Hand-over after the visit to a small maker who sells flying kit to clubs and pilot schools from a web catalogue.

They want a ready-to-fly, five-inch long range FPV quadcopter, flown through video goggles. Their pilots outgrow trainers, then break what they buy next, so repair matters as much as flying. They expect to sell 500 a year.

What it must do:
- Lift 15 N per rotor in bursts, and fly briskly for at least 4 minutes.
- Hold control and picture at 2 km, and find its own way home if the radio link drops.
- Weigh no more than 750 g with its pack.
- Carry a 150 g action camera on the usual three-finger hinge with an M5 bolt, tilting from level to 40 degrees up. The flight camera needs the same range.
- Lie in their 300 by 340 mm case with propellers fitted.
- Survive a 10 g landing, and a 50 N tug on the power lead.
- Let a pilot change a broken arm at the field with one hex key, without unsoldering anything or lifting out the electronics.
- Travel with the pack strapped on but the craft dead, and no bare live contacts.

It flies in dry weather, 0 to 35 °C, from grass and dusty ground.

What it must fit:
- Their packs: six cells, 22.2 V, 1,100 mAh, 70 by 32 by 36 mm, about 185 g with leads, XT60 plug.
- Their analog 5.8 GHz goggles and 2.4 GHz radios.
- Common spares: motors on four M3 screws on a 16 mm circle, propellers on a 5 mm stud, control boards on 30.5 mm square, video transmitters on 20 mm square, 19 mm cameras with M2 side screws.

It will list at about €490, so works cost should stay under €280 without the pack. They'd rather have a few more grams than a dearer craft.

## Design

Four rotors at 15 N make 60 N. I budget 600 g flying, though metal arms and fittings may bring that nearer 680 g, so at full throttle the craft pulls about nine times its weight. That load comes in bursts. A landing at 10 g with the action camera aboard is 0.83 kg × 98 m/s², about 80 N, and a bad one puts it all on one corner. The pack presses on its plate with about 20 N and the action camera on its hinge with 15 N.

**Blades, body and case**

A three-blade propeller of 64.3 mm radius suits the class. The obvious layout is a square X. On a 225 mm diagonal the motors would stand 159 mm apart, and the discs would reach to 15 mm from the centreline. The camera cage and rear posts are that wide, so the blades would have no clearance. A square of 178 mm clears them but is 307 mm long, too long for the case. I therefore stretch it sideways: motors 138 mm apart fore and aft, 178 mm across. The discs now stop 24.7 mm from the centreline, with 9 mm between front and rear discs. The swept outline is 267 by 307 mm.

The front rotors turn so that their leading blades sweep outward, which throws grass away from the lens.

**Arms that come out**

A one-piece frame is light and simple, but one broken arm scraps it and the electronics must come off. I use four separate arms, 5 mm thick, between a lower plate and a deck plate of 2.5 mm each. A cross-shaped key fills the middle, and two 2 mm dowels through it line up the plates. Each arm has two M3 screws of its own and a slot, open inward, round the screw that holds the boards. With the stack screws slackened a turn, the arm draws straight out. One shape serves all four corners, two of them turned over.

The arm is 9.5 mm wide and about 83 mm long from the plate's edge to the motor. At 15 N the moment is 1,245 N mm on a 40 mm³ section: 31 MPa. Stiffness decides the material. In 7075 the tip rises 15 × 83³ / (3 × 71,700 × 99) = 0.4 mm. Phenolic laminate, at roughly a seventh of the modulus, would give nearly 3 mm, and the flight controller would be chasing its own arms. Carbon laminate would match the aluminium and save some 40 g over four arms, but on the estimated mass the limit doesn't need it, and the cost aim argues against it. So the arms are routed from 7075 and anodised.

The plates have much shorter spans, and there phenolic laminate does the job. It is cheap, insulates under the boards and doesn't screen the antennas as carbon would. Above the deck, 25 mm posts and, in front, the camera cage carry the top plate; the flight controller's upright leads reach about 36.5 mm and the plate's underside is at 37.5 mm.

**Thrust from a 27 mm motor**

Each propeller sits directly on an outrunner with a 22 by 7 mm stator. At 1,920 rpm/V it gives 5 mN m per ampere: 0.12 N m at 24 A, and about 0.175 N m at 35 A. At 28,000 rpm that peak is 510 W at the shaft. Ideal flow through the disc needs about 330 W for 15 N, so the propeller must reach 64 % of ideal. That is demanding and goes on a thrust stand first.

I buy the wound stator, magnets and 684 bearings. Base, bell, flux ring and shaft are turned here. The air gap is 0.2 mm, so the bell's spigot and bore are cut in one chucking, and each rotor is balanced with putty. An open, spoked bell cools the coils. One screw under the shaft releases the rotor.

At 1,000 propellers of each hand a year, moulds pay, and polycarbonate takes knocks. Guards under the motors are moulded in TPU; they wrap the arm's end and are the landing skids. The camera's inserts are TPU too. Bumper, rails, camera mount and tail bracket are printed in PA12, because 500 sets a year don't justify four more moulds.

**Cameras and the pack's two places**

The flight camera hangs between two 5 mm plates of 7075, identical left and right, so one program cuts both. It pivots on M2 screws in the soft inserts and moves from 7.5 degrees down to 46.5 up.

The pack could hang under the belly, but then every landing would be on its cells. It lies on a rubber pad on top. With the action camera fitted it moves 40 mm back: 185 g × 40 mm nearly cancels 150 g × 50.5 mm. The move also makes room for the camera to tilt. Two waists in the top plate locate the strap in either place, though both are longer than the strap is wide.

**Power, radios and leads**

Speed controllers on the arms would have to move with every broken arm. I put all four on one board in the middle, with the flight controller above it on soft grommets. Motor leads run along the arms under tape to the board's sides. A 470 µF capacitor lies between the two supply leads, which run under the transmitter, through a cable tie in the deck and up through the tail bracket to the craft's XT60.

There is no switch; the plug isolates. In transit, with the pack forward, its plug is parked in a notch at the tail, its nose in a blind pocket that covers the contacts.

The control antenna crosses the nose and the video whip stands at the tail. The satellite module for the return home sits behind, tilted 15 degrees back, so it looks nearer to straight up when the craft flies nose down.

**Building it**

Plates, key and stack screws go together slack; the arms slide in and are clamped. Posts, rails, motors and guards follow. The supply leads are soldered to the speed controller on the bench, before the transmitter covers them. Then come boards, radios, tail, camera cage and top plate, then the propellers, after a test without them, and the pack last.

**Check against the brief**

- Case: met, 267 by 307 mm.
- Mass: not shown yet. The estimate, about 680 g, is only 70 g under the 750 g limit, so the first craft must be weighed; if it is over, carbon arms come back in.
- 15 N per rotor: to be tested.
- Four minutes: to be tested. Hover takes about 48 W in ideal flow, so I allow 130 W from the pack, and 80 % of 24 Wh lasts some 9 minutes; brisk flying takes much more. At 24 A a motor, about 60 A from the pack, it is empty in 66 s.
- 2 km and return home: to be tested. Loss of signal can also make the flight controller cut the motors, so it is set to try the return first. The supply leads rise about 21 mm from the middle of the satellite module, so its compass needs checking under load. At 60 A the pair, 4.2 mm apart, adds 200 × 60 × 4.2 / 21² = 114 µT, twice the earth's field, so the return steers by satellite course instead.
- Flight camera tilt: met, to 46.5 degrees.
- Action camera tilt: met on the layout for a 34 mm deep camera, but only with the pack moved back. At 40 degrees the camera's back reaches 17 / cos 40° + 38 × tan 40° = 54 mm behind the hinge at the height of the pack's front peak, which stands at 60 mm; the balance plug must be tucked behind that. In the forward place they touch at about 5 degrees.
- 10 g landing: to be drop-tested. 80 N on one corner gives 166 MPa in the arm, a third of yield. The top plate sees about 16 MPa. The phenolic round the clamped arm roots is the unknown.
- 50 N tug: to be tested. The tie is rated 80 N, but only a pull will show whether the leads slip in it; the deck would see about 80 MPa if it took everything alone, which is the thinnest margin in the frame.
- Arm change: met with one 2 mm hex key, plus fresh tape for the leads and thread lock for the screws. The motor stays soldered.
- Dead in transit: met with the pack forward. Moved back, it covers the notch, so it must go forward again before the craft is packed. The pack's balance plug stays live, with its contacts sunk in their housing.
- Dry weather and dust: met for dry flying, but dust only in part. The open motors have no seals, so iron grit can lodge in the gap. A launch mat therefore goes with each craft. A return or a crash can end beside it, so after a dusty landing the pilot must also draw the rotors, wipe the magnets and lock the end screws afresh; flights from dusty ground must show whether that keeps the gap clean.
- 0 to 35 °C: not shown. A cold pack sags and warm air cools the motors less, so it must be flown at both ends before release.
- Packs, radios and spares: met for packs and spares, since every pattern is kept. Goggles and radios match in band, but the buyer must still tell us the radios' protocol before the receiver is chosen.
- €280: not costed; parts, machining and assembly have to be priced first.

Some weak spots remain. The XT60 is rated 60 A and sees 140 A in bursts, so the flight controller is set to cut back to 60 A before the contacts overheat; a bench run has to find how long a burst may last. The pack has no fuse, as on all such craft, and one that opened in the air would drop it. So a current-limiting test lead is packed with each craft, for the first power-up and the next after any crash; a short in flight can still start a fire. That stays open: the buyer has yet to be asked about it. The speed controller relies on the propellers' wash, so a full-load bench run needs a fan. The bumper clears the floor by only 0.5 mm, so the belly will brush long grass.

The current limit and the return are settings in the flight controller, and the test lead and mat come in the box, so the model that follows shows none of them. No craft may be released before all four are in and proven.

design.py (build123d, millimetres) builds the pieces and their assembly, and ends with product, the parts list, where each made piece names the folder of its shop programs. Its other words: bodies: what moves as one, the first standing still; joins: how the copies of a body hold; joints: a tree, each at 0 in the pose drawn; holds_by: the pair that keeps a setting, or hand, or load; stops: copies that meet at the end of a range; cables: drawn only; order: each copy with the way it comes from, and how far; show: about six seconds of the product at work; in_place: wound, tied or threaded where it sits; yearly: how many are made in a year; spec: the ratings, loads, sizes and flows of such a product; aside: pushed off its place meanwhile; drives: what moves each axis; tools: tool points with their payload; balances: it walks, flies, swims or balances. Part 1 of 2:

FILE: design.py
"""Five-inch long range FPV quadcopter. The nose points to -x, its left side to -y."""
import math

from build123d import *


# ---- Layout
MOTOR_X, MOTOR_Y = 69, 89  # wide X, 225 across the diagonal
ARM_ANGLE = 54
PLATE_T, ARM_T = 2.5, 5
STANDOFF_D, STANDOFF_H, STANDOFF_THREAD = 5.5, 25, 8
Z_ARM = 5
Z_LOWER = Z_ARM - PLATE_T
Z_DECK = Z_ARM + ARM_T  # the motors stand at this level too
Z_BAY = Z_DECK + PLATE_T
Z_TOP = Z_BAY + STANDOFF_H
Z_ROOF = Z_TOP + PLATE_T
POST_Y = 12.5  # standoffs and cage plates stand in two rows
POST_X, TAIL_POST_X, NOSE_SCREW_X = 25, 75, -66
STACK = 30.5  # standard flight stack pattern
ROOT_SCREW = (7.5, 19)  # inner arm screw
BAY_X, BAY_PATTERN = 50, 20  # standard 20 x 20 transmitter pattern
M2_CLEAR, M3_CLEAR, M5_CLEAR = 2.3, 3.2, 5.3
PRINT_PLAY = 0.2  # printed holes are so much wider
SINK_D = 6  # head of a DIN 7991 M3 screw
CLINCH_HOLE, CLINCH_H = 4.2, 1.5  # M3 press nut
CORNERS = [(-1, -1), (-1, 1), (1, -1), (1, 1)]  # front left, front right, rear left, rear right
SIDES = (-1, 1)

KEY_HALF, KEY_X, KEY_Y, KEY_HOLE, KEY_PLAY = 4, 22, 14, 4, 0.1  # cross between the arm roots
DOWEL_D, DOWEL_Y, DOWEL_PRESS, DOWEL_PLAY = 2, 11, 0.05, 0.1  # two dowels in the key pilot both plates
ARM_W = 9.5
ARM_ROOT = [(21, 34, 40), (KEY_PLAY, 26.5, 0.5), (KEY_PLAY, KEY_Y + KEY_PLAY, 1), (KEY_HALF + KEY_PLAY, KEY_Y + KEY_PLAY, 1.6),
            (27, KEY_HALF + KEY_PLAY, 3), (32, 10, 4), (32, 29, 25)]  # rear right arm, in the craft's plan
ROOT_SLOT = 3.6  # open round the stack screw, so that an arm draws out and the boards stay
ARM_PAD = [(-19, ARM_W / 2, 12), (-8, 11.4, 5), (4.5, 11.4, 6), (17.5, 5.3, 3), (20.3, 1.4, 1.5)]  # half, about the motor
ARM_EYE = [(11, -3.6, 1.6), (18, 0, 1.6), (11, 3.6, 1.6)]
SHAFT_HOLE_D = 8  # room for the shaft's end screw
LOWER_HALF = [(-73, 14.2, 2), (-70.5, 16.4, 2), (-61, 16.8, 3), (-57, 14, 6), (-39, 14, 8), (-33, 17.5, 4), (-23, 20.5, 10), (-13, 25.5, 10), (13, 25.5, 10), (23, 20.5, 10),
              (31, 17, 3), (31, 8, 3), (26, 4, 3)]
LOWER_WINDOWS = [[(-68, -6, 2), (-58, -7.5, 2), (-58, 7.5, 2), (-68, 6, 2)], [(-23, -8, 2), (-10, 0, 2), (-23, 8, 2)], [(21, -7, 2), (21, 7, 2), (10, 0, 2)]]
DECK_HALF = [(-31, 5, 3), (-36, 9, 2), (-36, 17, 3), (-23, 20.5, 10), (-13, 25.5, 10), (13, 25.5, 10), (23, 20.5, 10), (31, 16.8, 3), (36.5, 19.3, 2.5), (42, 12.8, 6), (57.5, 12.8, 6),
             (62, 18.6, 3), (69.5, 18.6, 6), (80.5, 15, 4), (81, 8, 2.5), (77, 5, 3)]
DECK_WINDOWS = [[(-23, -7, 2), (-12, -7, 2), (-12, 7, 2), (-23, 7, 2)], [(-8, 0, 2), (0, -8, 2), (8, 0, 2), (0, 8, 2)], [(33, -4, 2), (47, -5.5, 2), (47, 5.5, 2), (33, 4, 2)],
                [(53, -5.5, 2), (62, -4.5, 2), (62, 4.5, 2), (53, 5.5, 2)]]  # the first is room for the speed controller's socket
TOP_FRONT = -28.7
TOP_HALF = [(TOP_FRONT, 17, 3), (-20, 17, 4), (-14, 15.5, 6), (15, 15.5, 6), (21, 17, 4), (28, 17, 4), (33, 14.8, 8), (54, 13, 40), (66, 13.2, 6), (71, 16.6, 4), (79.6, 16.6, 4.2),
            (79.6, 8.3, 2.5), (70.3, 8.3, 1.6)]  # the notch at the tail takes the battery's plug
TOP_DIAMOND = [(45.5, 0, 1.1), (58, -4, 2), (70, 0, 1.1), (58, 4, 2)]
TOP_SLOT = [(28, 3.5, 1.5), (48, 4.6, 1.5), (48, 7.8, 1.5), (28, 9, 1.5)]  # on each side
TOP_WINDOWS = [[(-22, -6, 2), (-13, -8, 2), (-13, 8, 2), (-22, 6, 2)], [(-8, 0, 2), (1, -9, 2), (10, 0, 2), (1, 9, 2)], [(14, -8, 2), (23, -6, 2), (23, 6, 2), (14, 8, 2)]]
PAD_T = 3
PAD_Y, PAD_RELIEF = 13.7, 3.3  # a notch on each side leaves the top plate's screw open
PAD_HALF = [(-20, PAD_Y, 3), (POST_X - PAD_RELIEF, PAD_Y, 1), (POST_X - PAD_RELIEF, POST_Y - PAD_RELIEF, 3.2), (POST_X + PAD_RELIEF, POST_Y - PAD_RELIEF, 3.2), (POST_X + PAD_RELIEF, PAD_Y, 1),
            (33, PAD_Y, 8), (55, 12.4, 1.5), (55, 4.5, 1.5)]
PAD_SLOT = [(32, 3.7, 1.5), *TOP_SLOT[1:3], (32, 8.8, 1.5)]  # its front end lies under the pack
PAD_NOTCH_X = 44.5

# ---- Camera cage, in the side view (x, z)
CAGE_T, CAGE_TOP, CAGE_STEP_X = 5, 38.5, -29.4
CAGE = [(-71.5, Z_ARM, 0.5), (-61.5, Z_ARM, 0.5), (-61, 15, 12), (-54.5, 27.5, 10), (-41, 31.8, 22), (-31, 29.5, 5), (-28.5, Z_BAY, 0.5), (-22, Z_BAY, 0.5), (-22, 22, 20), (-22.7, 30, 6),
        (-20, Z_TOP, 0.5), (CAGE_STEP_X, Z_TOP, 1.6), (CAGE_STEP_X - 1, CAGE_TOP), (-68, CAGE_TOP, 4), (-74.5, 32, 12), (-77.5, 20, 3), (-72, 14, 4)]
CAGE_WINDOWS = [[(-58.6, 36, 1.1), (-56, 31.4, 1.1), (-53, 36, 1.1)], [(-50.8, 36, 1.1), (-49, 31.8, 1.1), (-45.5, 33, 1.1), (-45.5, 36, 1.1)],
                [(-40, 35.4, 1.1), (-36.5, 32.2, 1.1), (-28.6, 30.6, 1.1), (-28.6, 33.2, 1.1)], [(-67.5, 20.6, 1.1), (-67.5, 18.3, 1.1), (-61.5, 18.3, 1.1), (-60.5, 20.6, 1.1)]]
CAGE_FLUTES = [[(-44.3, 36, 1.1), (-44.3, 33.3, 1.1), (-39.8, 33.3, 1.1), (-39.8, 36, 1.1)], [(-28.6, 28.5, 1.1), (-27.3, 21.8, 1.1), (-24.3, 21.8, 1.1), (-24.8, 28.5, 1.1)],
               [(-74.8, 21.5, 1.1), (-69.3, 15, 1.1), (-69.3, 21.5, 1.1)]]  # shallow pockets in both faces
FLUTE_DEPTH = 0.8
CAMERA_X, CAMERA_Z, CAMERA_TILT = -64, 28, 25
EYE_FRONT, EYE_REAR, EYE_HALF, EYE_R = -8, 6, 5.5, 1.3  # six-sided window for the insert, about the camera's pivot
EYE_FLAT = (-4, 3)
SEAT_MORE, SEAT_DEPTH = 1.5, 1  # the insert's flange lies in a longer recess
INSERT_T, INSERT_SQUEEZE, INSERT_LEAD_IN = 4.5, 0.15, 0.5  # the soft insert is so much larger a side than its window
MOUNT_SCREWS_X = (-63.5, -32.5)
CAGE_TAPS = [(MOUNT_SCREWS_X[0], CAGE_TOP, -1, 6.2), (MOUNT_SCREWS_X[1], CAGE_TOP, -1, 5.7), (-POST_X, Z_TOP, -1, 6.2), (-POST_X, Z_BAY, 1, 6.8), (NOSE_SCREW_X, Z_ARM, 1, 7)]  # x, z, way, depth of M3

# ---- Motor 2207, heights above its mounting face
MOTOR_PCD = 16  # standard four M3 on a 16 circle
BASE_D, BASE_T, BASE_SCALLOP_D, BASE_SCALLOP_AT = 23, 3, 9, 11.5
TUBE_D, TUBE_H, COLLAR_D, WEB_BORE = 11, 13.5, 12.2, 7.6
BEARING_BORE, BEARING_D, BEARING_W, BEARING_INNER, BEARING_OUTER = 4, 9, 4, 5.6, 5.9  # 684
BEARING_Z = (1, TUBE_H - BEARING_W)
STATOR_D, STATOR_Z, STATOR_H, TEETH = 22, 6, 7, 12
YOKE_D, TOOTH_W, SHOE_T, SLOT_MOUTH, GLUE_GAP = 13.6, 1.6, 0.7, 1.4, 0.04
COIL_R, COIL_W, COIL_END = (7, 10), (3.5, 5), 1.5
AIR_GAP, MAGNETS, MAGNET_W = 0.2, 14, 4.3
COMB_H, COMB_D, MAGNET_PLAY = 1.5, 25.1, 0.04  # teeth on the bell's spigot pilot the flux ring and space the magnets
PUTTY_T, PUTTY_ARC = 0.8, 20  # balancing putty; place and amount differ from rotor to rotor
RING_D, RING_BORE, RING_Z, RING_H, RING_EDGE = 27, 25.2, 5, 10, 0.2
RING_TOP = RING_Z + RING_H
BELL_UNDER, BELL_H, BELL_SEAT_D, BELL_INSIDE_D, BELL_BORE = 15.1, 18.5, 11, 23.2, 5.2
BELL_CROWN = [(RING_D / 2, 15.5), (12.2, 16.6), (6.2, 17.9), (BELL_SEAT_D / 2, BELL_H)]
SPOKES, SPOKE_W, VENT_R, VENT_CORNER = 6, 1.7, (6.3, 11.3), 1.1
RING_PRESS, SHAFT_PRESS, BEARING_PRESS = 0.07, 0.03, 0.008
JOURNAL_D = 3.99  # slides into the bearings, so that the end screw alone frees the rotor
STUD_D, STUD_H, STUD_THREAD, STUD_RELIEF = 5, 13.5, 8, (4, 1.5)  # M5 propeller shaft
SHAFT_FLANGE, SHAFT_HOLLOW, END_THREAD = (7, 0.8), (2.2, 3), 6  # the hollow ends above the nut's loaded threads
END_WASHER = (3.1, 5.6, 0.5)
LEAD_IN = 0.3

# ---- Propeller 5.1 x 3.6, three blades
HUB_D, HUB_H, HUB_BORE, HUB_WALL, HUB_BAND, HUB_DRAFT = 13.5, 7, 5.1, 1.4, 2.9, 0.6
NUT_FLANGE_D = 11.4  # the mould's gates lie outside it
BLADES, BLADE_EDGE, BLADE_CAMBER, DRAFT = 3, 0.3, 0.04, 1  # an aerofoil with a round nose and a 0.3 trailing edge; its tail is kept full, to fill the mould
BLADE = [(4.5, 4.1, 6.1, -3.3, 1.1, 1.8), (10, 6.4, 6.4, -4.9, 0.7, 1.8), (17, 8.4, 6.6, -6.9, 0.4, 1.7), (24, 9.4, 6.6, -7.2, 0.5, 1.6), (31, 9.7, 6.5, -5.9, 0.8, 1.5), (38, 9.4, 6.2, -4.5, 1.2, 1.4),
         (45, 8.5, 5.7, -3.4, 1.7, 1.3), (51, 7.3, 5.2, -2.8, 2.1, 1.2), (56, 5.9, 4.7, -2.3, 2.4, 1.1), (60, 4.3, 4.2, -2, 2.6, 1.1), (62.7, 2.6, 3.6, -1.8, 2.7, 1),
         (64.3, 0.4, 3.1, -1.6, 2.8, 0.9)]  # radius; leading edge y, z; trailing edge y, z; thickness
SPIN = [1, -1, -1, 1]  # +1 is anticlockwise from above
PROP_ANGLES = [-11, 3, 67, 52]

# ---- Soft fittings
GUARD_H, GUARD_WALL, GUARD_PLAY, GUARD_BACK = 10.5, 2, 0.15, -13
SHUT_OFF = 4  # the guard's open end leans by this angle, since the mould's halves shut on each other there
SKID_H, SKID_HALF, SKID_TIP = 3, 9, 23  # the craft stands on the guards' skids
HEAD_ROOM_D = 6  # the motor screws' heads lie sunk in the skid
SPACER_D, GUARD_SQUEEZE = 4.5, 0.2  # the guard's screws tighten on steel spacers, and squeeze its floor by so much
BUMPER_Z, BUMPER_RIM, BUMPER_PLAY = 0.5, 5, 0.3
BUMPER_HALF = [(-77.5, 15, 2), (-71.5, 18.6, 3), (-60, 19, 2), (-57.5, 16.5, 1)]
BUMPER_WALL = (4.2, 30, 12.5)  # deep, wide, high
RAIL_T = 5.5
RAIL = [(21, 8.6, 2.5), (28, 8.6, 2), (31, 10, 2), (35.5, 10, 1), (37.5, 7, 2), (42.5, 7, 2), (44.5, 10, 1), (55.5, 10, 1), (57.5, 7, 2), (62.5, 7, 2), (64.5, 10, 1), (69, 10, 2), (71, 8.6, 2), (79.5, 8.6, 2.5),
        (79.5, 15.5, 4), (69, 18.5, 6), (62, 18.5, 3), (58, 14, 6), (42, 14, 6), (36.5, 19, 2.5), (30.5, 16.5, 3), (24, 18, 3), (21, 15.5, 3)]
MOUNT_T = 3.5
MOUNT_HALF = [(-64.3, 6, 2), (-67.3, 9.5, 2), (-67.3, 16.2, 3.7), (-60, 16.2, 3), (-57, 15, 3), (-38, 15, 3), (-35.5, 16.2, 3), (-28.9, 16.2, 3.5)]
HINGE_X, HINGE_Z, HINGE_R = -50.5, 50, 7.5  # standard action camera hinge: M5 bolt, 3 fingers, 3.2 gaps
FINGER_MID, FINGER_GAP, FINGER_OUTER, FINGER_FOOT, FINGER_BLEND = 3, 3.2, 3.8, (-61, -33), 2
HINGE_HALF = FINGER_MID / 2 + FINGER_GAP + FINGER_OUTER
SLEEVE_D, SLEEVE_PLAY = 8.5, 0.4
RIBS, RIB_R, RIB_BITE = 3, 0.6, 0.15  # crush ribs in the tail bracket's sleeves grip the knurled standoffs
TAIL_SIDE = [(TAIL_POST_X, 20), (80, 21, 4), (88, 26, 8), (94, 26.6, 6), (114, 21.2), (116.4, 30.2), (92, 36.7, 8), (81, 31, 4), (TAIL_POST_X, 31)]
TAIL_HALF = [(TAIL_POST_X, 16), (80, 14, 6), (88, 11, 12), (118, 11)]
WELL_X, WELL = 84, (8.6, 16.2)  # the pigtail rises through it, and its XT60 passes
TAIL_TILT, TRAY_AT = 15, (105.5, 0, 33.1)  # middle of the tray's top
GPS_W, GPS_PATCH_T, GPS_BOARD_T, TRAY_LIP = 18, 4, 2.5, 1
POCKET_PLAY, BARB = 0.2, (0.4, 6, 1.5)  # the satellite module clicks in behind two barbs: overlap, length, height
TRAY_TAB = (11, 8, 2.4)  # at the wall, at its edge, reach
BRIDGE_H, Z_BRIDGE = 9, 34  # the bridge between the sleeves; a blind pocket in it covers the contacts of the pack's idle plug
WHIP_AT, WHIP_LEAN, WHIP_D, WHIP_L = (91.5, 2, 31), 22, 3.4, 37
WHIP_TUBE_D, WHIP_TUBE_L = 6.2, 20
COAX_D, COAX_WAY, COAX_SLIT = 1.2, 2, 1.4  # the whip's lead slips in sideways from the well, with its plug on
WHIP_RINGS, WHIP_BITE = (6, 14), 0.25  # two rings in the tube bite into the whip's jacket

# ---- Boards and bought units
BOARD_T, BOARD_HOLE = 1.6, 4
GROMMET_D, GROMMET_SHORT, GROMMET_LONG = 6, 2, 3.2  # as the stack nuts squeeze them, by a tenth
Z_ESC = Z_BAY + CLINCH_H + GROMMET_SHORT
Z_FC = Z_ESC + BOARD_T + 2 * GROMMET_LONG
ESC_HALF = [(-19, 19, 3.5), (-14.3, 19, 0.6), (-14.3, 21.8, 0.6), (14.3, 21.8, 0.6), (14.3, 19, 0.6), (19, 19, 3.5), (19, 8.2, 1), (24.8, 8.2, 1)]
PHASE_PITCH, PHASE_Y, PHASE_PAD = 4.8, 19.6, 3.4
POWER_PAD_X, POWER_PAD_Y, POWER_PAD = 21.5, 4.4, (5.6, 6.4)
SOCKET_H, ESC_SOCKET_X, FRONT_SOCKET_Y = 2.9, -19, 4.2  # JST SH sockets
REAR_SOCKET_X, TRANSMITTER_Y, SATELLITE_Y = 15.5, 4.2, -5.3  # four ways at 9 V and six at 5 V, so that the plugs can't be swapped
PLUG_T, PLUG_OUT, MOUTH_X, UPRIGHT_X = 2.8, 2, -18.4, 16  # JST SH plugs: thickness, what stands out of the socket, and where
FC_W, FC_R = 38, 3.5
CAP_D, CAP_L, CAP_AT = 10, 12.5, (29, 0, 24.2)
CAP_LEG, CAP_PITCH, CAP_FOOT_X, CAP_HOLE = 0.6, 5, 20.7, 0.9
CAP_BEAD_W, CAP_BEAD = 2.2, [(22.8, Z_ESC + BOARD_T), (24.7, Z_ESC + BOARD_T), (27, 19.6), (22.8, 19.6)]  # adhesive from the board to the can
XT_W, XT_T, XT_L, XT_PITCH, XT_WALL, XT_BEVEL = 15.6, 8.2, 16, 7.2, 0.8, 2.6  # XT60
XT_NOSE, XT_BODY, XT_PIN_D, XT_CUP_D, XT_CUP_L = 7.6, 8, 3.5, 4.2, 4
SOCKET_AT, SOCKET_LEAN, SOCKET_TURN, SHEATH_L = (97, -5, 69), 22, 142, 7.5
PIGTAIL_D, PIGTAIL_PAD_Y = 4, 5.6  # 12 AWG; it lies on the outer half of each supply pad, beside the capacitor's leg
TIE_AT, TIE_W, TIE_T, TIE_HEAD = (68, 5), 2.5, 1, (4.7, 5, 3.6)  # a cable tie through the deck takes the pull on the pigtail
BATTERY_X, BATTERY_L, BATTERY_W, BATTERY_H, BATTERY_R = 4.5, 70, 32, 36, 4
Z_BATTERY = Z_ROOF + PAD_T
Z_PACK = Z_BATTERY + BATTERY_H
FOLD_FRONT, FOLD_REAR = (3, 14, 28), (3, 25, 29)  # the shrink film's folded ends: long, and wide and high at the tip
FOLD_PEAK = [(6, -4, -16, 10, 10, 2), (8.5, -6.5, -3, 16, 18, 5), (2.5, -5, 9, 5, 10, 2)]  # the film is drawn up round the leads: x, y, z from the top front edge, long, wide, corner
STRAP_W, STRAP_T, STRAP_RISE, STRAP_END_Z = 20, 1.3, 9, 48
BUCKLE_Z, BUCKLE_H, BUCKLE_WIRE = 72, 9, 1.6
STITCH_IN, STITCH_PITCH, STITCH_L, STITCH_D = 2, 3.5, 2, 0.6  # the seam round the strap's tail
BALANCE_AT, BALANCE_LEAN, BALANCE = (-23.5, 7, 88.4), 8, (7.5, 4, 18.2)  # JST XH, seven ways
CAMERA_W, CAMERA_BACK, CAMERA_FRONT, LENS_D, LENS_L, CAMERA_THREAD = 19, 8, 3, 14, 11.5, 4.5  # standard micro camera with M2 sides
LENS_THREAD, LENS_SHANK = 12, 1.8  # standard M12 x 0.5 lens mount
VTX_W, VTX_EAR, VTX_CASE_T, VTX_BOARD_T = 22, 3.4, 4.5, 1.2
RECEIVER_X, RECEIVER, TAPE_T = -48, (11, 18, 3.5), 1
DIPOLE_AT, DIPOLE_HALF, DIPOLE_D, DIPOLE_TIP = (-75.4, 0, 10.3), 23.5, 1.6, (2.6, 7)
LEAD_D, WRAP_AT, WRAP_L, WRAP_T = 1.8, -53, 19, 0.4  # 20 AWG motor leads, and their tape along the arm
LEAD_SLEEVE = (-28, -13)


def outline(corners, plane=Plane.XY):
    """A face through corners (x, y) or (x, y, radius)."""
    turns = []
    for before, corner, after in zip(corners[-1:] + corners[:-1], corners, corners[1:] + corners[:1]):
        at = Vector(*corner[:2])
        a, b = ((Vector(*p[:2]) - at).normalized() for p in (before, after))
        half, r = math.radians(a.get_angle(b)) / 2, corner[2] if len(corner) > 2 else 0
        turns.append((at + a * r / math.tan(half), at + (a + b).normalized() * r * (1 / math.sin(half) - 1), at + b * r / math.tan(half)) if r else (at,))
    edges = []
    for turn, after in zip(turns, turns[1:] + turns[:1]):
        edges += [Edge.make_three_point_arc(*turn)] if len(turn) == 3 else []
        edges.append(Edge.make_line(turn[-1], after[0]))
    face = Face(Wire(edges))
    return plane * (face if face.normal_at().Z > 0 else -face)


def flipped(corners):
    return [(c[0], -c[1], *c[2:]) for c in corners[::-1]]


def whole(half):
    return half + flipped(half)


def square(x, y, centre=0):
    return [(centre + sx * x, sy * y) for sx, sy in CORNERS]


def pair(x, y=POST_Y):
    return [(x, s * y) for s in SIDES]


def on_arm(x, y, *radius):
    """A point of the craft's plan as the rear right arm has it: the motor at the origin, +x outward."""
    p = Vector(x - MOTOR_X, y - MOTOR_Y).rotate(Axis.Z, -ARM_ANGLE)
    return (p.X, p.Y, *radius)


def turned(profile):
    """A solid of revolution about z through (radius, z)."""
    return revolve(outline(profile, Plane.XZ), Axis.Z)


BOTTOM = (Align.CENTER, Align.CENTER, Align.MIN)
TOP = (Align.CENTER, Align.CENTER, Align.MAX)
STACK_HOLES = square(STACK / 2, STACK / 2)
ROOT_HOLES = square(*ROOT_SCREW)
POST_HOLES = square(POST_X, POST_Y)
BAY_HOLES = square(BAY_PATTERN / 2, BAY_PATTERN / 2, BAY_X)
SPARE_BAY_HOLES = square(STACK / 2, STACK / 2, BAY_X)
DOWEL_HOLES = pair(0, DOWEL_Y)
TOP_HOLES = POST_HOLES + pair(TAIL_POST_X)
MOUNT_HOLES = pair(MOUNT_SCREWS_X[0]) + pair(MOUNT_SCREWS_X[1])
MOTOR_HOLES = square(MOTOR_PCD / 8 ** 0.5, MOTOR_PCD / 8 ** 0.5)
SEATED_HOLES, GUARD_HOLES = MOTOR_HOLES[::3], MOTOR_HOLES[1:3]  # one diagonal's screws bear on the arm itself, the other's hold the guard too
ARM_HOLES = [on_arm(*p[-1]) for p in (ROOT_HOLES, POST_HOLES)]


def make_arm():
    root = [on_arm(*c) for c in ARM_ROOT]
    root[0], root[-1] = (root[0][0], ARM_W / 2, root[0][2]), (root[-1][0], -ARM_W / 2, root[-1][2])
    (u, v), half, angle = on_arm(*STACK_HOLES[-1]), ROOT_SLOT / 2, math.radians(ARM_ANGLE)
    inset = STACK / 2 - KEY_HALF - KEY_PLAY
    slot = [(u - (inset - half * math.sin(angle)) / math.cos(angle), v + half, 1.5), (u + half, v + half, 1.7), (u + half, v - half, 1.7), (u - (inset - half * math.cos(angle)) / math.sin(angle), v - half, 1)]
    with BuildPart() as arm:
        extrude(outline(root[:4] + slot + root[4:] + flipped(ARM_PAD)[::-1] + ARM_PAD[::-1]), ARM_T)
        with Locations(*MOTOR_HOLES, *ARM_HOLES):
            Hole(M3_CLEAR / 2)
        Hole(SHAFT_HOLE_D / 2)
        extrude(outline(ARM_EYE), ARM_T, mode=Mode.SUBTRACT)
    return arm.part


def make_centre_key():
    half = [(-KEY_X, KEY_HALF, 2), (-KEY_HALF, KEY_HALF, 2), (-KEY_HALF, KEY_Y, 2), (KEY_HALF, KEY_Y, 2), (KEY_HALF, KEY_HALF, 2), (KEY_X, KEY_HALF, 2)]
    with BuildPart() as key:
        extrude(outline(whole(half)), ARM_T)
        Hole(KEY_HOLE / 2)
        with Locations(*DOWEL_HOLES):
            Hole((DOWEL_D - DOWEL_PRESS) / 2)
    return key.part


def make_lower_plate():
    with BuildPart() as plate:
        extrude(outline(whole(LOWER_HALF)), PLATE_T)
        extrude([outline(w) for w in LOWER_WINDOWS], PLATE_T, mode=Mode.SUBTRACT)
        with Locations(*STACK_HOLES, *ROOT_HOLES, *POST_HOLES, *pair(NOSE_SCREW_X)):
            Hole(M3_CLEAR / 2)
        with Locations(*DOWEL_HOLES):
            Hole((DOWEL_D + DOWEL_PLAY) / 2)
    return plate.part


def make_deck_plate():
    with BuildPart() as plate:
        extrude(outline(whole(DECK_HALF)), PLATE_T)
        extrude([outline(w) for w in DECK_WINDOWS], PLATE_T, mode=Mode.SUBTRACT)
        with Locations(*STACK_HOLES, *ROOT_HOLES):
            Hole(CLINCH_HOLE / 2)
        with Locations(*POST_HOLES, *pair(TAIL_POST_X), *pair(*TIE_AT)):
            Hole(M3_CLEAR / 2)
        with Locations(*DOWEL_HOLES):
            Hole((DOWEL_D + DOWEL_PLAY) / 2)
        with Locations(*BAY_HOLES, *SPARE_BAY_HOLES):
            Hole(M2_CLEAR / 2)
    return plate.part


def make_top_plate():
    with BuildPart() as plate:
        extrude(outline(whole(TOP_HALF)), PLATE_T)
        extrude([outline(w) for w in (*TOP_WINDOWS, TOP_DIAMOND, TOP_SLOT, flipped(TOP_SLOT))], PLATE_T, mode=Mode.SUBTRACT)
        with Locations(*[(x, y, PLATE_T) for x, y in TOP_HOLES]):
            CounterSinkHole(M3_CLEAR / 2, SINK_D / 2, counter_sink_angle=90)
    return plate.part


def make_battery_pad():
    with BuildPart() as pad:
        extrude(outline(PAD_HALF + [(PAD_NOTCH_X, 0, 1)] + flipped(PAD_HALF)), PAD_T)
        extrude([outline(w) for w in (PAD_SLOT, flipped(PAD_SLOT))], PAD_T, mode=Mode.SUBTRACT)
    return pad.part


def eye(more=0):
    """The insert's six sides about the camera's pivot; more lengthens it into the flange."""
    half = [(x, EYE_HALF, EYE_R) for x in EYE_FLAT]
    return [(EYE_FRONT - more, 0, EYE_R), *half, (EYE_REAR + more, 0, EYE_R), *flipped(half)]


def make_cage_plate():
    """Both faces are alike, so one plate serves left and right."""
    pivot = Plane((CAMERA_X, CAMERA_Z, 0))
    with BuildPart() as plate:
        extrude(outline(CAGE), CAGE_T)
        extrude([outline(eye(), pivot), *map(outline, CAGE_WINDOWS)], CAGE_T, mode=Mode.SUBTRACT)
        for z, way in ((0, 1), (CAGE_T, -1)):
            extrude(outline(eye(SEAT_MORE), pivot.offset(z)), way * SEAT_DEPTH, mode=Mode.SUBTRACT)
            extrude([outline(f, Plane.XY.offset(z)) for f in CAGE_FLUTES], way * FLUTE_DEPTH, mode=Mode.SUBTRACT)
        for x, z, way, depth in CAGE_TAPS:
            with Locations(Plane((x, z, CAGE_T / 2), z_dir=(0, way, 0))):
                Cylinder(1.5, depth, align=BOTTOM, mode=Mode.SUBTRACT)
    return plate.part


def make_standoff():
    """Knurled between its ends."""
    with BuildPart() as post:
        Cylinder(STANDOFF_D / 2, STANDOFF_H, align=BOTTOM)
        chamfer(post.edges().filter_by(GeomType.CIRCLE), LEAD_IN)
        with Locations((0, 0, STANDOFF_H / 2)):
            Cylinder(1.25, STANDOFF_H, mode=Mode.SUBTRACT)  # tap drill, right through
        with Locations((0, 0, 0), (0, 0, STANDOFF_H)):
            Cylinder(1.5, 2 * STANDOFF_THREAD, mode=Mode.SUBTRACT)
    return post.part


GUARD_MOUTH = Plane((GUARD_BACK, 0, Z_ARM), z_dir=(1, 0, math.tan(math.radians(SHUT_OFF))))


def guard_wall(out, z):
    """What lies within a distance of the arm's motor pad, from z up to the guard's rim, with draft."""
    pad = outline(whole([(-30, ARM_W / 2)] + ARM_PAD)).outer_wire()
    lean = (GUARD_H - z) * math.tan(math.radians(DRAFT))
    return Solid.make_loft([Pos(0, 0, z) * pad.offset_2d(out), Pos(0, 0, GUARD_H) * pad.offset_2d(out + lean)], ruled=True)


def guard_skin():
    """The guard's outside, with its skid and the room for the screws' heads."""
    side = [(GUARD_BACK - 1, SKID_H + 0.5), (-SKID_HALF, 0, 0.8), (SKID_HALF, 0, 2), (SKID_TIP, SKID_H), (SKID_TIP, GUARD_H), (GUARD_BACK - 1, GUARD_H)]
    with BuildPart() as skin:
        add(guard_wall(GUARD_PLAY + GUARD_WALL, 0))
        extrude(outline(side, Plane.XZ), 20, both=True, mode=Mode.INTERSECT)
        split(bisect_by=GUARD_MOUTH)
        with Locations(*MOTOR_HOLES):
            Cylinder(HEAD_ROOM_D / 2, SKID_H - GUARD_SQUEEZE, align=BOTTOM, mode=Mode.SUBTRACT)
    return skin.part


def make_arm_guard():
    """A tray round the motor pad, open toward the arm."""
    with BuildPart() as guard:
        add(guard_skin())
        add(guard_wall(GUARD_PLAY, Z_ARM), mode=Mode.SUBTRACT)
        with Locations(*GUARD_HOLES):
            Hole(SPACER_D / 2)
        with Locations(*SEATED_HOLES):
            Hole(HEAD_ROOM_D / 2)
        Hole(SHAFT_HOLE_D / 2)
    return guard.part


def make_camera_insert():
    flange = POST_Y - CAGE_T / 2 + SEAT_DEPTH - CAMERA_W / 2
    with BuildPart() as insert:
        for more, high in ((SEAT_MORE - INSERT_LEAD_IN, flange), (0, INSERT_T)):
            with BuildSketch():
                add(outline(eye(more)))
                offset(amount=INSERT_SQUEEZE)
            extrude(amount=high)
        chamfer(insert.faces().sort_by(Axis.Z)[-1].edges(), INSERT_LEAD_IN)
        Hole(M2_CLEAR / 2)
    return insert.part


def make_nose_bumper():
    deep, wide, high = BUMPER_WALL
    front = BUMPER_HALF[0][0]
    x, z = DIPOLE_AT[0], DIPOLE_AT[2] - BUMPER_Z
    with BuildPart() as bumper:
        extrude(outline(whole(BUMPER_HALF)), BUMPER_RIM)
        with BuildSketch():
            with Locations((front + deep / 2, 0)):
                RectangleRounded(deep, wide, 1.5)
        extrude(amount=high)
        nose = outline(whole(LOWER_HALF), Plane.XY.offset(Z_LOWER - BUMPER_Z)).outer_wire()
        extrude(Face(nose.offset_2d(BUMPER_PLAY)), high, dir=(0, 0, 1), mode=Mode.SUBTRACT)
        with Locations((x, 0, z)):  # the antenna clicks down into this groove
            Cylinder(DIPOLE_D / 2 + 0.1, 2 * wide, rotation=(90, 0, 0), mode=Mode.SUBTRACT)
            Box(DIPOLE_D - 0.6, 2 * wide, high, align=BOTTOM, mode=Mode.SUBTRACT)
        with Locations((x + deep / 2 - 1.2, 0, z - 1.7)):
            Box(deep, 6.4, high, align=BOTTOM, mode=Mode.SUBTRACT)
        with Locations(*[Plane((*p, 0), z_dir=(0, 0, -1)) for p in pair(NOSE_SCREW_X)]):
            CounterSinkHole((M3_CLEAR + PRINT_PLAY) / 2, SINK_D / 2, counter_sink_angle=90)
    return bumper.part


def make_carrier_rail():
    """Turned over, it is the rail of the other side."""
    with BuildPart() as rail:
        extrude(outline(RAIL), RAIL_T)
        with Locations((POST_X, POST_Y), (TAIL_POST_X, POST_Y)):
            Hole((STANDOFF_D + SLEEVE_PLAY) / 2)
        with Locations(*[p for p in BAY_HOLES + SPARE_BAY_HOLES if p[1] > 0]):
            Hole((M2_CLEAR + PRINT_PLAY) / 2)
    return rail.part


def make_camera_mount():
    hinge = (HINGE_X, HINGE_Z - CAGE_TOP)
    with BuildPart() as mount:
        extrude(outline(whole(MOUNT_HALF)), MOUNT_T)
        with BuildSketch(Plane.XZ):
            with BuildLine():
                eye_ring = CenterArc(hinge, HINGE_R, 0, 360, mode=Mode.PRIVATE)
                feet = [Vector(x, MOUNT_T) for x in FINGER_FOOT]
                turn = [math.degrees(math.atan2((f - hinge).Y, (f - hinge).X) + s * math.acos(HINGE_R / (f - hinge).length)) for f, s in zip(feet, SIDES)]
                front, back = (eye_ring @ (a % 360 / 360) for a in turn)
                Polyline(front, *feet, back)
                ThreePointArc(back, eye_ring @ 0.25, front)
            make_face()
        extrude(amount=HINGE_HALF + FINGER_BLEND, both=True)
        cheeks = [[(s * HINGE_HALF, MOUNT_T, FINGER_BLEND), (s * 20, MOUNT_T), (s * 20, 30), (s * HINGE_HALF, 30)] for s in SIDES]
        extrude([outline(cheek, Plane.YZ.offset(HINGE_X)) for cheek in cheeks], 30, both=True, mode=Mode.SUBTRACT)
        with Locations(*[(HINGE_X, s * (FINGER_MID + FINGER_GAP) / 2, MOUNT_T) for s in SIDES]):
            Box(60, FINGER_GAP, 30, align=BOTTOM, mode=Mode.SUBTRACT)
        with Locations((hinge[0], 0, hinge[1])):
            Cylinder((M5_CLEAR + PRINT_PLAY) / 2, 2 * HINGE_HALF, rotation=(90, 0, 0), mode=Mode.SUBTRACT)
        with Locations(*[(x, y, MOUNT_T) for x, y in MOUNT_HOLES]):
            CounterSinkHole((M3_CLEAR + PRINT_PLAY) / 2, SINK_D / 2, counter_sink_angle=90)
    return mount.part


def xt60(less=0):
    """The keyed section of an XT60 plug, long along y."""
    t, w = XT_T / 2 - less, XT_W / 2 - less
    return [(-t, -w, 0.4), (t, -w, 0.4), (t, w - XT_BEVEL, 0.4), (t - XT_BEVEL, w, 0.4), (XT_BEVEL - t, w, 0.4), (-t, w - XT_BEVEL, 0.4)]


TRAY = Pos(TRAY_AT) * Rot(0, TAIL_TILT, 0)
WHIP = Pos(WHIP_AT) * Rot(0, WHIP_LEAN, 0)


def make_tail_bracket():
    foot = Z_BAY + RAIL_T
    wall, edge, reach = TRAY_TAB
    g = GPS_W / 2 - 0.3
    window = [(-g, g, 1), (-wall / 2, g), (-edge / 2, g - reach), (edge / 2, g - reach), (wall / 2, g), (g, g, 1)]
    overlap, barb_l, barb_h = BARB
    pocket, tip, under = GPS_W / 2 + POCKET_PLAY, GPS_W / 2 - overlap, -TRAY_LIP - GPS_PATCH_T - GPS_BOARD_T - 0.1
    barb = [(pocket + 0.5, under), (tip, under), (tip, under - 0.3), (pocket, under - barb_h), (pocket + 0.5, under - barb_h)]
    bore = (WHIP_D + PRINT_PLAY) / 2
    rings = [p for z in WHIP_RINGS for p in ((bore, z - 0.8), (WHIP_D / 2 - WHIP_BITE, z), (bore, z + 1.2))]
    rib_at, span = STANDOFF_D / 2 - RIB_BITE + RIB_R, 2 * (WELL_X - TAIL_POST_X) - WELL[0]
    with BuildPart() as rib:
        turned([(0, foot), (RIB_R, foot + 2), (RIB_R, Z_TOP), (0, Z_TOP)])
    with BuildPart() as bracket:
        extrude(outline(TAIL_SIDE, Plane.XZ), 20, both=True)
        extrude(outline(whole(TAIL_HALF)), Z_ROOF, mode=Mode.INTERSECT)
        with Locations(*[(x, y, foot) for x, y in pair(TAIL_POST_X)]):
            Cylinder(SLEEVE_D / 2, Z_TOP - foot, align=BOTTOM)  # clamped between rail and top plate
        with Locations((TAIL_POST_X, 0, Z_BRIDGE)):
            Box(2 * span, WELL[1], Z_BRIDGE, align=TOP, mode=Mode.SUBTRACT)  # the leads pass under the bridge
            Box(span, 2 * POST_Y - STANDOFF_D, BRIDGE_H, align=TOP)
        with Locations((WELL_X, 0)):
            Box(*WELL, Z_ROOF, align=BOTTOM, mode=Mode.SUBTRACT)
        extrude(outline(xt60(XT_WALL - POCKET_PLAY), Plane((TAIL_POST_X, 0, Z_BRIDGE))), -XT_NOSE, mode=Mode.SUBTRACT)
        with Locations(WHIP):
            Cylinder(WHIP_TUBE_D / 2, WHIP_TUBE_L, align=BOTTOM)
            Cylinder(COAX_WAY / 2, 12, align=TOP, mode=Mode.SUBTRACT)
            Box(WHIP_TUBE_D, COAX_SLIT, 2 * WHIP_TUBE_L, align=(Align.MAX, Align.CENTER, Align.CENTER), mode=Mode.SUBTRACT)
        revolve(WHIP * outline([(0, 0), (bore, 0), *rings, (bore, WHIP_TUBE_L), (0, WHIP_TUBE_L)], Plane.XZ), Axis.Z.located(WHIP), mode=Mode.SUBTRACT)
        with Locations(*pair(TAIL_POST_X)):
            Hole((STANDOFF_D + SLEEVE_PLAY) / 2)
            with PolarLocations(rib_at, RIBS):
                add(rib.part)
        extrude(outline(whole(window), Plane(TRAY).offset(1)), -3, mode=Mode.SUBTRACT)
        with Locations(TRAY * Pos(0, 0, -TRAY_LIP)):
            Box(2 * pocket, 2 * pocket, 10, align=TOP, mode=Mode.SUBTRACT)  # the satellite module is pushed in from below
        extrude([TRAY * Rot(0, 0, turn) * outline(barb, Plane.YZ) for turn in (0, 180)], barb_l / 2, both=True)
    return bracket.part


# ---- Motor
def make_motor_base():
    r, seat, web, c = TUBE_D / 2, (BEARING_D - BEARING_PRESS) / 2, WEB_BORE / 2, LEAD_IN
    low = BEARING_Z[0] + BEARING_W
    with BuildPart() as base:
        turned([(seat + c, 0), (BASE_D / 2, 0), (BASE_D / 2, BASE_T), (COLLAR_D / 2, BASE_T), (COLLAR_D / 2, STATOR_Z), (r, STATOR_Z), (r, TUBE_H - c), (r - c, TUBE_H), (seat + c, TUBE_H),
                (seat, TUBE_H - c), (seat, BEARING_Z[1]), (web, BEARING_Z[1]), (web, low), (seat, low), (seat, c)])
        with PolarLocations(BASE_SCALLOP_AT, 4):
            Cylinder(BASE_SCALLOP_D / 2, BASE_T, align=BOTTOM, mode=Mode.SUBTRACT)  # air and leads pass between the lugs
        with Locations(*MOTOR_HOLES):
            Hole(1.5)
    return base.part


def make_motor_bell():
    spigot, comb, low, c = (RING_BORE + RING_PRESS) / 2, COMB_D / 2, STATOR_Z + STATOR_H, LEAD_IN
    with BuildPart() as bell:
        turned([(BELL_BORE / 2, BELL_UNDER + c), (BELL_BORE / 2 + c, BELL_UNDER), (BELL_INSIDE_D / 2, BELL_UNDER), (BELL_INSIDE_D / 2, low - COMB_H), (comb - c, low - COMB_H), (comb, low - COMB_H + c), (comb, low),
                (spigot, low + c), (spigot, RING_TOP), (RING_D / 2, RING_TOP), *BELL_CROWN, (BELL_BORE / 2, BELL_H)])
        with BuildSketch(Plane.XY.offset(low)):
            with PolarLocations(comb, MAGNETS):
                Rectangle(3, MAGNET_W + MAGNET_PLAY)
        extrude(amount=-COMB_H, mode=Mode.SUBTRACT)
        extrude(bell_vents(), BELL_H, mode=Mode.SUBTRACT)
    return bell.part


def bell_vents():
    with BuildSketch() as vents:
        Circle(VENT_R[1])
        Circle(VENT_R[0], mode=Mode.SUBTRACT)
        with PolarLocations(VENT_R[1], SPOKES):
            Rectangle(2 * VENT_R[1], SPOKE_W, mode=Mode.SUBTRACT)
        fillet(vents.vertices(), VENT_CORNER)
    return vents.sketch


def make_flux_ring():
    with BuildPart() as ring:
        Cylinder(RING_D / 2, RING_H, align=BOTTOM)
        Hole(RING_BORE / 2)
        chamfer(ring.edges().filter_by(GeomType.CIRCLE), RING_EDGE)
    return ring.part


def make_motor_shaft():
    """Hardened and tempered steel: 3 N m on the propeller's nut brings the relief to 320 MPa, two fifths of its yield."""
    j, s, seat, c = JOURNAL_D / 2, STUD_D / 2, (BELL_BORE + SHAFT_PRESS) / 2, LEAD_IN
    foot, flange, top = BEARING_Z[0], BELL_UNDER - SHAFT_FLANGE[1], BELL_H + STUD_H
    relief = top - STUD_THREAD
    with BuildPart() as shaft:
        turned([(0, foot), (j - 0.15, foot), (j, foot + c), (j, flange), (SHAFT_FLANGE[0] / 2, flange), (SHAFT_FLANGE[0] / 2, BELL_UNDER), (seat, BELL_UNDER), (seat, BELL_H - 0.5), (s, BELL_H - 0.1),
                (s, relief - STUD_RELIEF[1]), (STUD_RELIEF[0] / 2, relief - STUD_RELIEF[1]), (STUD_RELIEF[0] / 2, relief), (s, relief), (s, top - 0.5), (s - 0.5, top), (0, top)])
        with Locations((0, 0, top)):
            Hole(SHAFT_HOLLOW[0] / 2, SHAFT_HOLLOW[1])
        with Locations((0, 0, foot)):
            Cylinder(1.5, END_THREAD, align=BOTTOM, mode=Mode.SUBTRACT)  # M3 for the end screw
    return shaft.part


# ---- Propellers
def blade_line(row, hand, s, side=0):
    """A point of a blade's section, s from trailing (0) to leading edge (1): on its back (side 1), its face (-1) or between them."""
    x, lead_y, lead_z, trail_y, trail_z, thick = row
    camber = 4 * BLADE_CAMBER * (lead_y - trail_y) * s * (1 - s)
    belly = math.sqrt(1 - s * s) * (BLADE_EDGE + 1.6 * math.sqrt(s) * (thick - 0.8 * BLADE_EDGE)) if side else 0  # thickest two fifths behind the nose
    return Vector(x, hand * (trail_y + s * (lead_y - trail_y)), trail_z + s * (lead_z - trail_z) + camber + side * belly / 2)


CHORD = [(1 - math.cos(math.radians(a))) / 2 for a in range(0, 181, 20)]  # closer toward the edges


def blade_section(row, hand):
    back, face = ([blade_line(row, hand, s, side) for s in CHORD] for side in (1, -1))
    skin = back + face[-2::-1]
    return Face(Wire([Edge.make_spline(skin, parameters=list(range(len(skin)))), Edge.make_line(face[0], back[0])]))


def hub_pocket(z):
    """One of three cored pockets that keep the hub's walls even, at height z."""
    lean = z * math.tan(math.radians(DRAFT))
    outside, inside = HUB_D / 2 - HUB_WALL - lean, HUB_BORE / 2 + HUB_WALL - 0.1 + lean
    with BuildSketch(Plane.XY.offset(z)) as pocket:
        SlotArc(Edge.make_circle((outside + inside) / 2, start_angle=35, end_angle=85), outside - inside)
    return pocket.sketch


def propeller(hand):
    lean = math.tan(math.radians(HUB_DRAFT))
    with BuildPart() as blade:
        loft([blade_section(row, hand) for row in BLADE])
    with BuildPart() as pocket:
        loft([hub_pocket(0), hub_pocket(HUB_H - HUB_WALL)])
    with BuildPart() as prop:
        turned([(HUB_BORE / 2 + HUB_H * lean, 0), (HUB_D / 2, 0), (HUB_D / 2, HUB_BAND), (HUB_D / 2 - (HUB_H - HUB_BAND) * lean, HUB_H), (HUB_BORE / 2, HUB_H)])
        with PolarLocations(0, BLADES):
            add(blade.part)
            add(pocket.part, mode=Mode.SUBTRACT)
    return prop.part


def make_propeller_ccw():
    return propeller(1)


def make_propeller_cw():
    return propeller(-1)


# ---- Boards, bare
def make_speed_controller():
    with BuildPart() as board:
        extrude(outline(whole(ESC_HALF)), BOARD_T)
        with Locations(*pair(CAP_FOOT_X, CAP_PITCH / 2)):
            Hole(CAP_HOLE / 2)  # for the capacitor's legs
        with Locations(*STACK_HOLES):
            Hole(BOARD_HOLE / 2)
    return board.part


def make_flight_controller():
    with BuildPart() as board:
        with BuildSketch():
            RectangleRounded(FC_W, FC_W, FC_R)
        extrude(amount=BOARD_T)
        with Locations(*STACK_HOLES):
            Hole(BOARD_HOLE / 2)
    return board.part


# ---- Bought: fasteners
def hexagon(across_flats, z=0):
    with BuildSketch(Plane.XY.offset(z)) as flats:
        RegularPolygon(across_flats / 2, 6, major_radius=False)
    return flats.sketch


def make_cap_screw(d, length):
    head, key = {2: (3.8, 1.5), 3: (5.5, 2.5), 5: (8.5, 4)}[d]
    with BuildPart() as screw:
        turned([(0, -length), (0.38 * d, -length), (d / 2, 0.12 * d - length), (d / 2, 0), (head / 2, 0), (head / 2, 0.9 * d), (head / 2 - 0.08 * d, d), (0, d)])
        extrude(hexagon(key, d), -0.55 * d, mode=Mode.SUBTRACT)
    return screw.part


def make_button_screw(length):
    with BuildPart() as screw:
        turned([(0, -length), (1.15, -length), (1.5, 0.36 - length), (1.5, 0), (2.85, 0), (2.85, 0.3), (2.1, 1.4, 2), (1.3, 1.65), (0, 1.65)])
        extrude(hexagon(2, 1.65), -1.1, mode=Mode.SUBTRACT)
    return screw.part


def make_sunk_screw(length):
    with BuildPart() as screw:
        turned([(0, -length), (1.2, -length), (1.5, 0.3 - length), (1.5, 1.5 - SINK_D / 2), (SINK_D / 2, 0), (0, 0)])
        extrude(hexagon(2), -1.2, mode=Mode.SUBTRACT)
    return screw.part


def make_nut(d, flats, high, collar=0, flange=0):
    """A hexagon nut; collar is the height of a nylon insert, flange a diameter."""
    with BuildPart() as nut:
        extrude(hexagon(flats), high)
        Cone(flats / 2 + high * 1.7, flats / 2 - 0.1, high, align=BOTTOM, mode=Mode.INTERSECT)
        if collar:
            turned([(0, high), (flats * 0.47, high), (flats * 0.47, high + collar, collar * 0.45), (0, high + collar)])
        if flange:
            turned([(0, 0), (flange / 2, 0), (flange / 2, 0.8), (flats / 2 - 0.1, 1.6), (0, 1.6)])
        Hole(d / 2)
    return nut.part


def make_press_nut():
    with BuildPart() as nut:
        turned([(1.5, -0.9), (CLINCH_HOLE / 2, -0.9), (CLINCH_HOLE / 2, 0), (3.15, 0), (3.15, CLINCH_H), (1.5, CLINCH_H)])
    return nut.part


def make_dowel():
    with BuildPart() as dowel:
        Cylinder(DOWEL_D / 2, Z_BAY - Z_LOWER, align=BOTTOM)
        chamfer(dowel.edges().filter_by(GeomType.CIRCLE), 0.2)
    return dowel.part


def make_cable_tie():
    def loop(out):
        y, top = PIGTAIL_D + 0.05 + out, Z_BAY + PIGTAIL_D + out
        return [(-y, Z_DECK - out, out), (y, Z_DECK - out, out), (y, top, PIGTAIL_D / 2 + out), (-y, top, PIGTAIL_D / 2 + out)]
    with BuildPart() as tie:
        with Locations((0, TIE_AT[1], Z_DECK)):
            Box(*TIE_HEAD, align=TOP)
        fillet(tie.edges().filter_by(Axis.Z), 1)
        extrude(outline(loop(TIE_T), Plane.YZ), TIE_W / 2, both=True)
        extrude(outline(loop(0), Plane.YZ), TIE_W / 2, both=True, mode=Mode.SUBTRACT)
    return tie.part


def make_ring(bore, d, high):
    with BuildPart() as ring:
        Cylinder(d / 2, high, align=BOTTOM)
        Hole(bore / 2)
    return ring.part


def make_bearing_ring(bore, d, seat):
    with BuildPart() as ring:
        add(make_ring(bore, d, BEARING_W))
        chamfer(ring.edges().filter_by(GeomType.CIRCLE).filter_by(lambda e: abs(e.radius - seat / 2) < 0.01), 0.2)
    return ring.part


def make_o_ring():
    with BuildPart() as ring:
        Torus(BEARING_BORE / 2 + 0.5, 0.5)
    return ring.part


def make_grommet():
    r, neck = GROMMET_D / 2, BOARD_HOLE / 2
    with BuildPart() as grommet:
        turned([(1.5, -GROMMET_SHORT), (r, -GROMMET_SHORT, 0.4), (r, 0), (neck, 0), (neck, BOARD_T), (r, BOARD_T), (r, BOARD_T + GROMMET_LONG, 0.4), (1.5, BOARD_T + GROMMET_LONG)])
    return grommet.part


# ---- Bought: inside the motor
def make_stator_core():
    with BuildPart() as core:
        with BuildSketch():
            Circle(STATOR_D / 2)
            Circle(STATOR_D / 2 - SHOE_T, mode=Mode.SUBTRACT)
            with PolarLocations(STATOR_D / 2, TEETH, 180 / TEETH):
                Rectangle(4, SLOT_MOUTH, mode=Mode.SUBTRACT)
            with PolarLocations((STATOR_D + YOKE_D) / 4 - 0.3, TEETH):
                Rectangle((STATOR_D - YOKE_D) / 2, TOOTH_W)
            Circle(YOKE_D / 2)
            Circle((TUBE_D + GLUE_GAP) / 2, mode=Mode.SUBTRACT)
        extrude(amount=STATOR_H)
        chamfer(core.edges().filter_by(GeomType.CIRCLE).group_by(SortBy.RADIUS)[0], LEAD_IN)
    return core.part

def make_winding():
    """Twelve coils, and the ring of wire that joins them in delta."""
    with BuildPart() as coil:
        for r, w in zip(COIL_R, COIL_W):
            with BuildSketch(Plane((r, 0, STATOR_H / 2), x_dir=(0, 1, 0), z_dir=(1, 0, 0))):
                RectangleRounded(w, STATOR_H + 2 * COIL_END, 1.4)
        loft()
        Box(STATOR_D, TOOTH_W, STATOR_H, align=BOTTOM, mode=Mode.SUBTRACT)
    with BuildPart() as winding:
        with PolarLocations(0, TEETH):
            add(coil.part)
        turned([(COIL_R[0] + 0.3, -0.9), (COIL_R[0] + 1, -0.9), (COIL_R[0] + 1, -0.3), (COIL_R[0] + 0.3, -0.3)])
    return winding.part


def make_magnet():
    with BuildPart() as magnet:
        with BuildSketch():
            Rectangle(RING_BORE, MAGNET_W, align=(Align.MIN, Align.CENTER))
            Circle((RING_BORE - GLUE_GAP) / 2, mode=Mode.INTERSECT)
            Circle(STATOR_D / 2 + AIR_GAP, mode=Mode.SUBTRACT)
        extrude(amount=STATOR_H)
    return magnet.part


def make_balancing_putty():
    r = RING_BORE / 2
    with BuildPart() as putty:
        revolve(outline([(r - PUTTY_T, 0), (r, 0), (r, -PUTTY_T), (r - PUTTY_T, -PUTTY_T, 0.5)], Plane.XZ), Axis.Z, PUTTY_ARC)
    return putty.part


# ---- Bought: power
def make_battery():
    def section(x, wide=BATTERY_W, high=BATTERY_H):
        with BuildSketch(Plane((x, 0, BATTERY_H / 2), x_dir=(0, 1, 0), z_dir=(1, 0, 0))) as film:
            RectangleRounded(wide, high, BATTERY_R)
        return film.sketch
    end = BATTERY_L / 2
    with BuildPart() as pack:
        loft([section(-end, *FOLD_FRONT[1:]), section(FOLD_FRONT[0] - end), section(end - FOLD_REAR[0]), section(end, *FOLD_REAR[1:])], ruled=True)
        extrude(section(end, 15, 20), -0.5, mode=Mode.SUBTRACT)  # mouth of the shrink film
        for x, y, z, long, wide, corner in FOLD_PEAK:
            with BuildSketch(Plane((x - end, y, BATTERY_H + z))):
                RectangleRounded(long, wide, corner)
        loft(ruled=True)
    return pack.part


def strap_loop(out):
    """The strap's run round plate, pack and leads, seen from the tail."""
    y = BATTERY_W / 2 + out
    return [(-y, Z_TOP - out, 0.4 + out), (y, Z_TOP - out, 0.4 + out), (y, Z_PACK + 0.5 * out, 5 + out), (8 + 0.5 * out, Z_PACK + STRAP_RISE + out, 7 + out),
            (-8 - 0.5 * out, Z_PACK + STRAP_RISE + out, 7 + out), (-y, Z_PACK + 0.5 * out, 5 + out)]


def stitches():
    """Along both edges of the strap's tail, and round its tip."""
    back, r, tip = outline(strap_loop(2 * STRAP_T), Plane.YZ).outer_wire(), STRAP_W / 2 - STITCH_IN, STRAP_END_Z + STRAP_W / 2
    along = [(back @ t, back % t) for t in (k * STITCH_PITCH / back.length for k in range(int(back.length / STITCH_PITCH)))]
    edges = [Plane(p + (s * r, 0, 0), z_dir=way) for p, way in along if p.Z > (tip if p.Y < 0 else BUCKLE_Z + BUCKLE_H) for s in SIDES]
    return edges + [Plane((r * math.sin(a), -BATTERY_W / 2 - 2 * STRAP_T, tip - r * math.cos(a)), z_dir=(math.cos(a), 0, math.sin(a))) for a in map(math.radians, range(-75, 76, 25))]


def make_strap():
    with BuildPart() as tail:
        extrude(outline(strap_loop(2 * STRAP_T), Plane.YZ), STRAP_W / 2, both=True)
        with BuildSketch(Plane.XZ):
            with Locations((0, STRAP_END_Z + 40)):
                RectangleRounded(STRAP_W, 80, STRAP_W / 2 - 0.1)
        extrude(amount=40, both=True, mode=Mode.INTERSECT)
        with Locations((0, 20, BUCKLE_Z + BUCKLE_H / 2 + BUCKLE_WIRE)):
            Box(STRAP_W, 40, 40, align=TOP, mode=Mode.SUBTRACT)
    with BuildPart() as strap:
        extrude(outline(strap_loop(STRAP_T), Plane.YZ), STRAP_W / 2, both=True)
        add(tail.part)
        extrude(outline(strap_loop(0), Plane.YZ), STRAP_W, both=True, mode=Mode.SUBTRACT)
        with Locations(*stitches()):
            Box(STITCH_D, STITCH_D, STITCH_L, mode=Mode.SUBTRACT)
    return strap.part


def make_buckle():
    with BuildPart() as buckle:
        with BuildLine(Plane.XZ):
            FilletPolyline(*[(x * (STRAP_W / 2 + 1), z * BUCKLE_H / 2) for x, z in ((-1, -1), (1, -1), (1, 1), (-1, 1))], radius=1.5, close=True)
        with BuildSketch(Plane((0, 0, -BUCKLE_H / 2), z_dir=(1, 0, 0))):
            Circle(BUCKLE_WIRE / 2)
        sweep()
    return buckle.part


def make_xt60_socket():
    """The shell with the holes for the pins in it; z = 0 is its back."""
    with BuildPart() as shell:
        extrude(outline(xt60()), XT_L)
        extrude(outline(xt60(XT_WALL), Plane.XY.offset(XT_L)), -XT_NOSE, mode=Mode.SUBTRACT)
        with Locations(*pair(0, XT_PITCH / 2)):
            Hole(XT_PIN_D / 2)
    return shell.part


def make_xt60_pin():
    r, cup, tip = XT_PIN_D / 2, XT_CUP_D / 2, XT_L - 1
    with BuildPart() as pin:
        turned([(0, -0.5), (cup - 0.3, -0.5), (cup - 0.3, -XT_CUP_L), (cup, -XT_CUP_L), (cup, 0), (r, 0), (r, tip, 0.8), (0, tip)])
        with Locations((0, 0, tip)):
            Box(0.4, XT_PIN_D, 5, align=TOP, mode=Mode.SUBTRACT)
    return pin.part


def make_xt60_plug():
    """The battery's half; z = 0 meets the socket's mouth."""
    with BuildPart() as plug:
        extrude(outline(xt60()), XT_BODY)
        extrude(outline(xt60(XT_WALL + 0.05)), 0.1 - XT_NOSE)
        with BuildSketch(Plane.XY.offset(XT_BODY - 2.4)):
            Rectangle(20, 20)
            add(outline(xt60(0.6)), mode=Mode.SUBTRACT)
        extrude(amount=1.2, mode=Mode.SUBTRACT)  # groove for the sheath
        with Locations(*pair(0, XT_PITCH / 2)):
            Hole(XT_CUP_D / 2)
    return plug.part


def make_xt60_sheath():
    """It covers both solder cups."""
    with BuildPart() as sheath:
        extrude(outline(xt60()), -SHEATH_L)
        shoulder = [(XT_W / 2, 2.5 - SHEATH_L), (XT_W / 2, -SHEATH_L), (XT_W / 2 - 1.3, -SHEATH_L)]
        extrude([outline([(s * y, z) for y, z in shoulder], Plane.YZ) for s in SIDES], XT_T, both=True, mode=Mode.SUBTRACT)
        with Locations(*pair(0, XT_PITCH / 2)):
            Hole(XT_CUP_D / 2 + 0.1)
    return sheath.part


def make_balance_plug():
    with BuildPart() as plug:
        Box(*BALANCE)
        with Locations(*[(0, -BALANCE[1] / 2, 2.5 * k) for k in range(-3, 4)]):
            Box(3, 1, 1.2, mode=Mode.SUBTRACT)  # windows over the contacts
    return plug.part


def make_signal_plug(ways):
    with BuildPart() as plug:
        Box(PLUG_T, ways + 1, PLUG_OUT, align=BOTTOM)
        with Locations((0, 0, PLUG_OUT)):
            Box(PLUG_T - 1.4, ways + 2.4, 0.8, align=TOP)  # ears for the finger nails
    return plug.part


def make_capacitor():
    """It lies between the pigtail's leads; its legs bend once, down through the supply pads, and are 11 long."""
    x, z = CAP_FOOT_X - CAP_AT[0], Z_ESC + BOARD_T - CAP_AT[2]
    with BuildPart() as cap:
        Cylinder(CAP_D / 2, CAP_L, rotation=(0, 90, 0))
        fillet(cap.edges().filter_by(GeomType.CIRCLE), 0.6)
        for y in (s * CAP_PITCH / 2 for s in SIDES):
            with BuildLine():
                FilletPolyline((0, y, 0), (x, y, 0), (x, y, z - BOARD_T - 0.6), radius=0.8)
            with BuildSketch(Plane((0, y, 0), z_dir=(1, 0, 0))):
                Circle(CAP_LEG / 2)
            sweep()
            with Locations((x, y, z)):
                Cone(CAP_HOLE, CAP_LEG * 0.7, 0.8, align=BOTTOM)  # solder
    return cap.part


def make_adhesive_bead():
    with BuildPart() as bead:
        extrude(outline(CAP_BEAD, Plane.XZ), CAP_BEAD_W / 2, both=True)
        with Locations(CAP_AT):
            Cylinder(CAP_D / 2, CAP_L, rotation=(0, 90, 0), mode=Mode.SUBTRACT)
    return bead.part


def make_solder_joint():
    with BuildPart() as bead:
        turned([(0, 0), (PHASE_PAD / 2, 0), (PHASE_PAD / 2, 2.4, 1.6), (0, 2.4)])
    return bead.part


def make_lead_wrap():
    def section(t):
        w, top = ARM_W / 2 + t, ARM_T + LEAD_D + t
        return [(-w, -t, t), (w, -t, t), (w, ARM_T + 0.6 * t, t), (1.4 * LEAD_D + 0.4 * t, top, LEAD_D / 2 + t), (-1.4 * LEAD_D - 0.4 * t, top, LEAD_D / 2 + t), (-w, ARM_T + 0.6 * t, t)]
    with BuildPart() as wrap:
        extrude(outline(section(WRAP_T), Plane.YZ), WRAP_L / 2, both=True)
        extrude(outline(section(0), Plane.YZ), WRAP_L / 2, both=True, mode=Mode.SUBTRACT)
    return wrap.part


def make_lead_sleeve():
    with BuildPart() as sleeve:
        with BuildSketch(Plane((LEAD_SLEEVE[0], 0, LEAD_D / 2 + WRAP_T), x_dir=(0, 1, 0), z_dir=(1, 0, 0))):
            SlotOverall(3 * LEAD_D + 2 * WRAP_T, LEAD_D + 2 * WRAP_T)
            SlotOverall(3 * LEAD_D, LEAD_D, mode=Mode.SUBTRACT)
        extrude(amount=LEAD_SLEEVE[1] - LEAD_SLEEVE[0])
    return sleeve.part
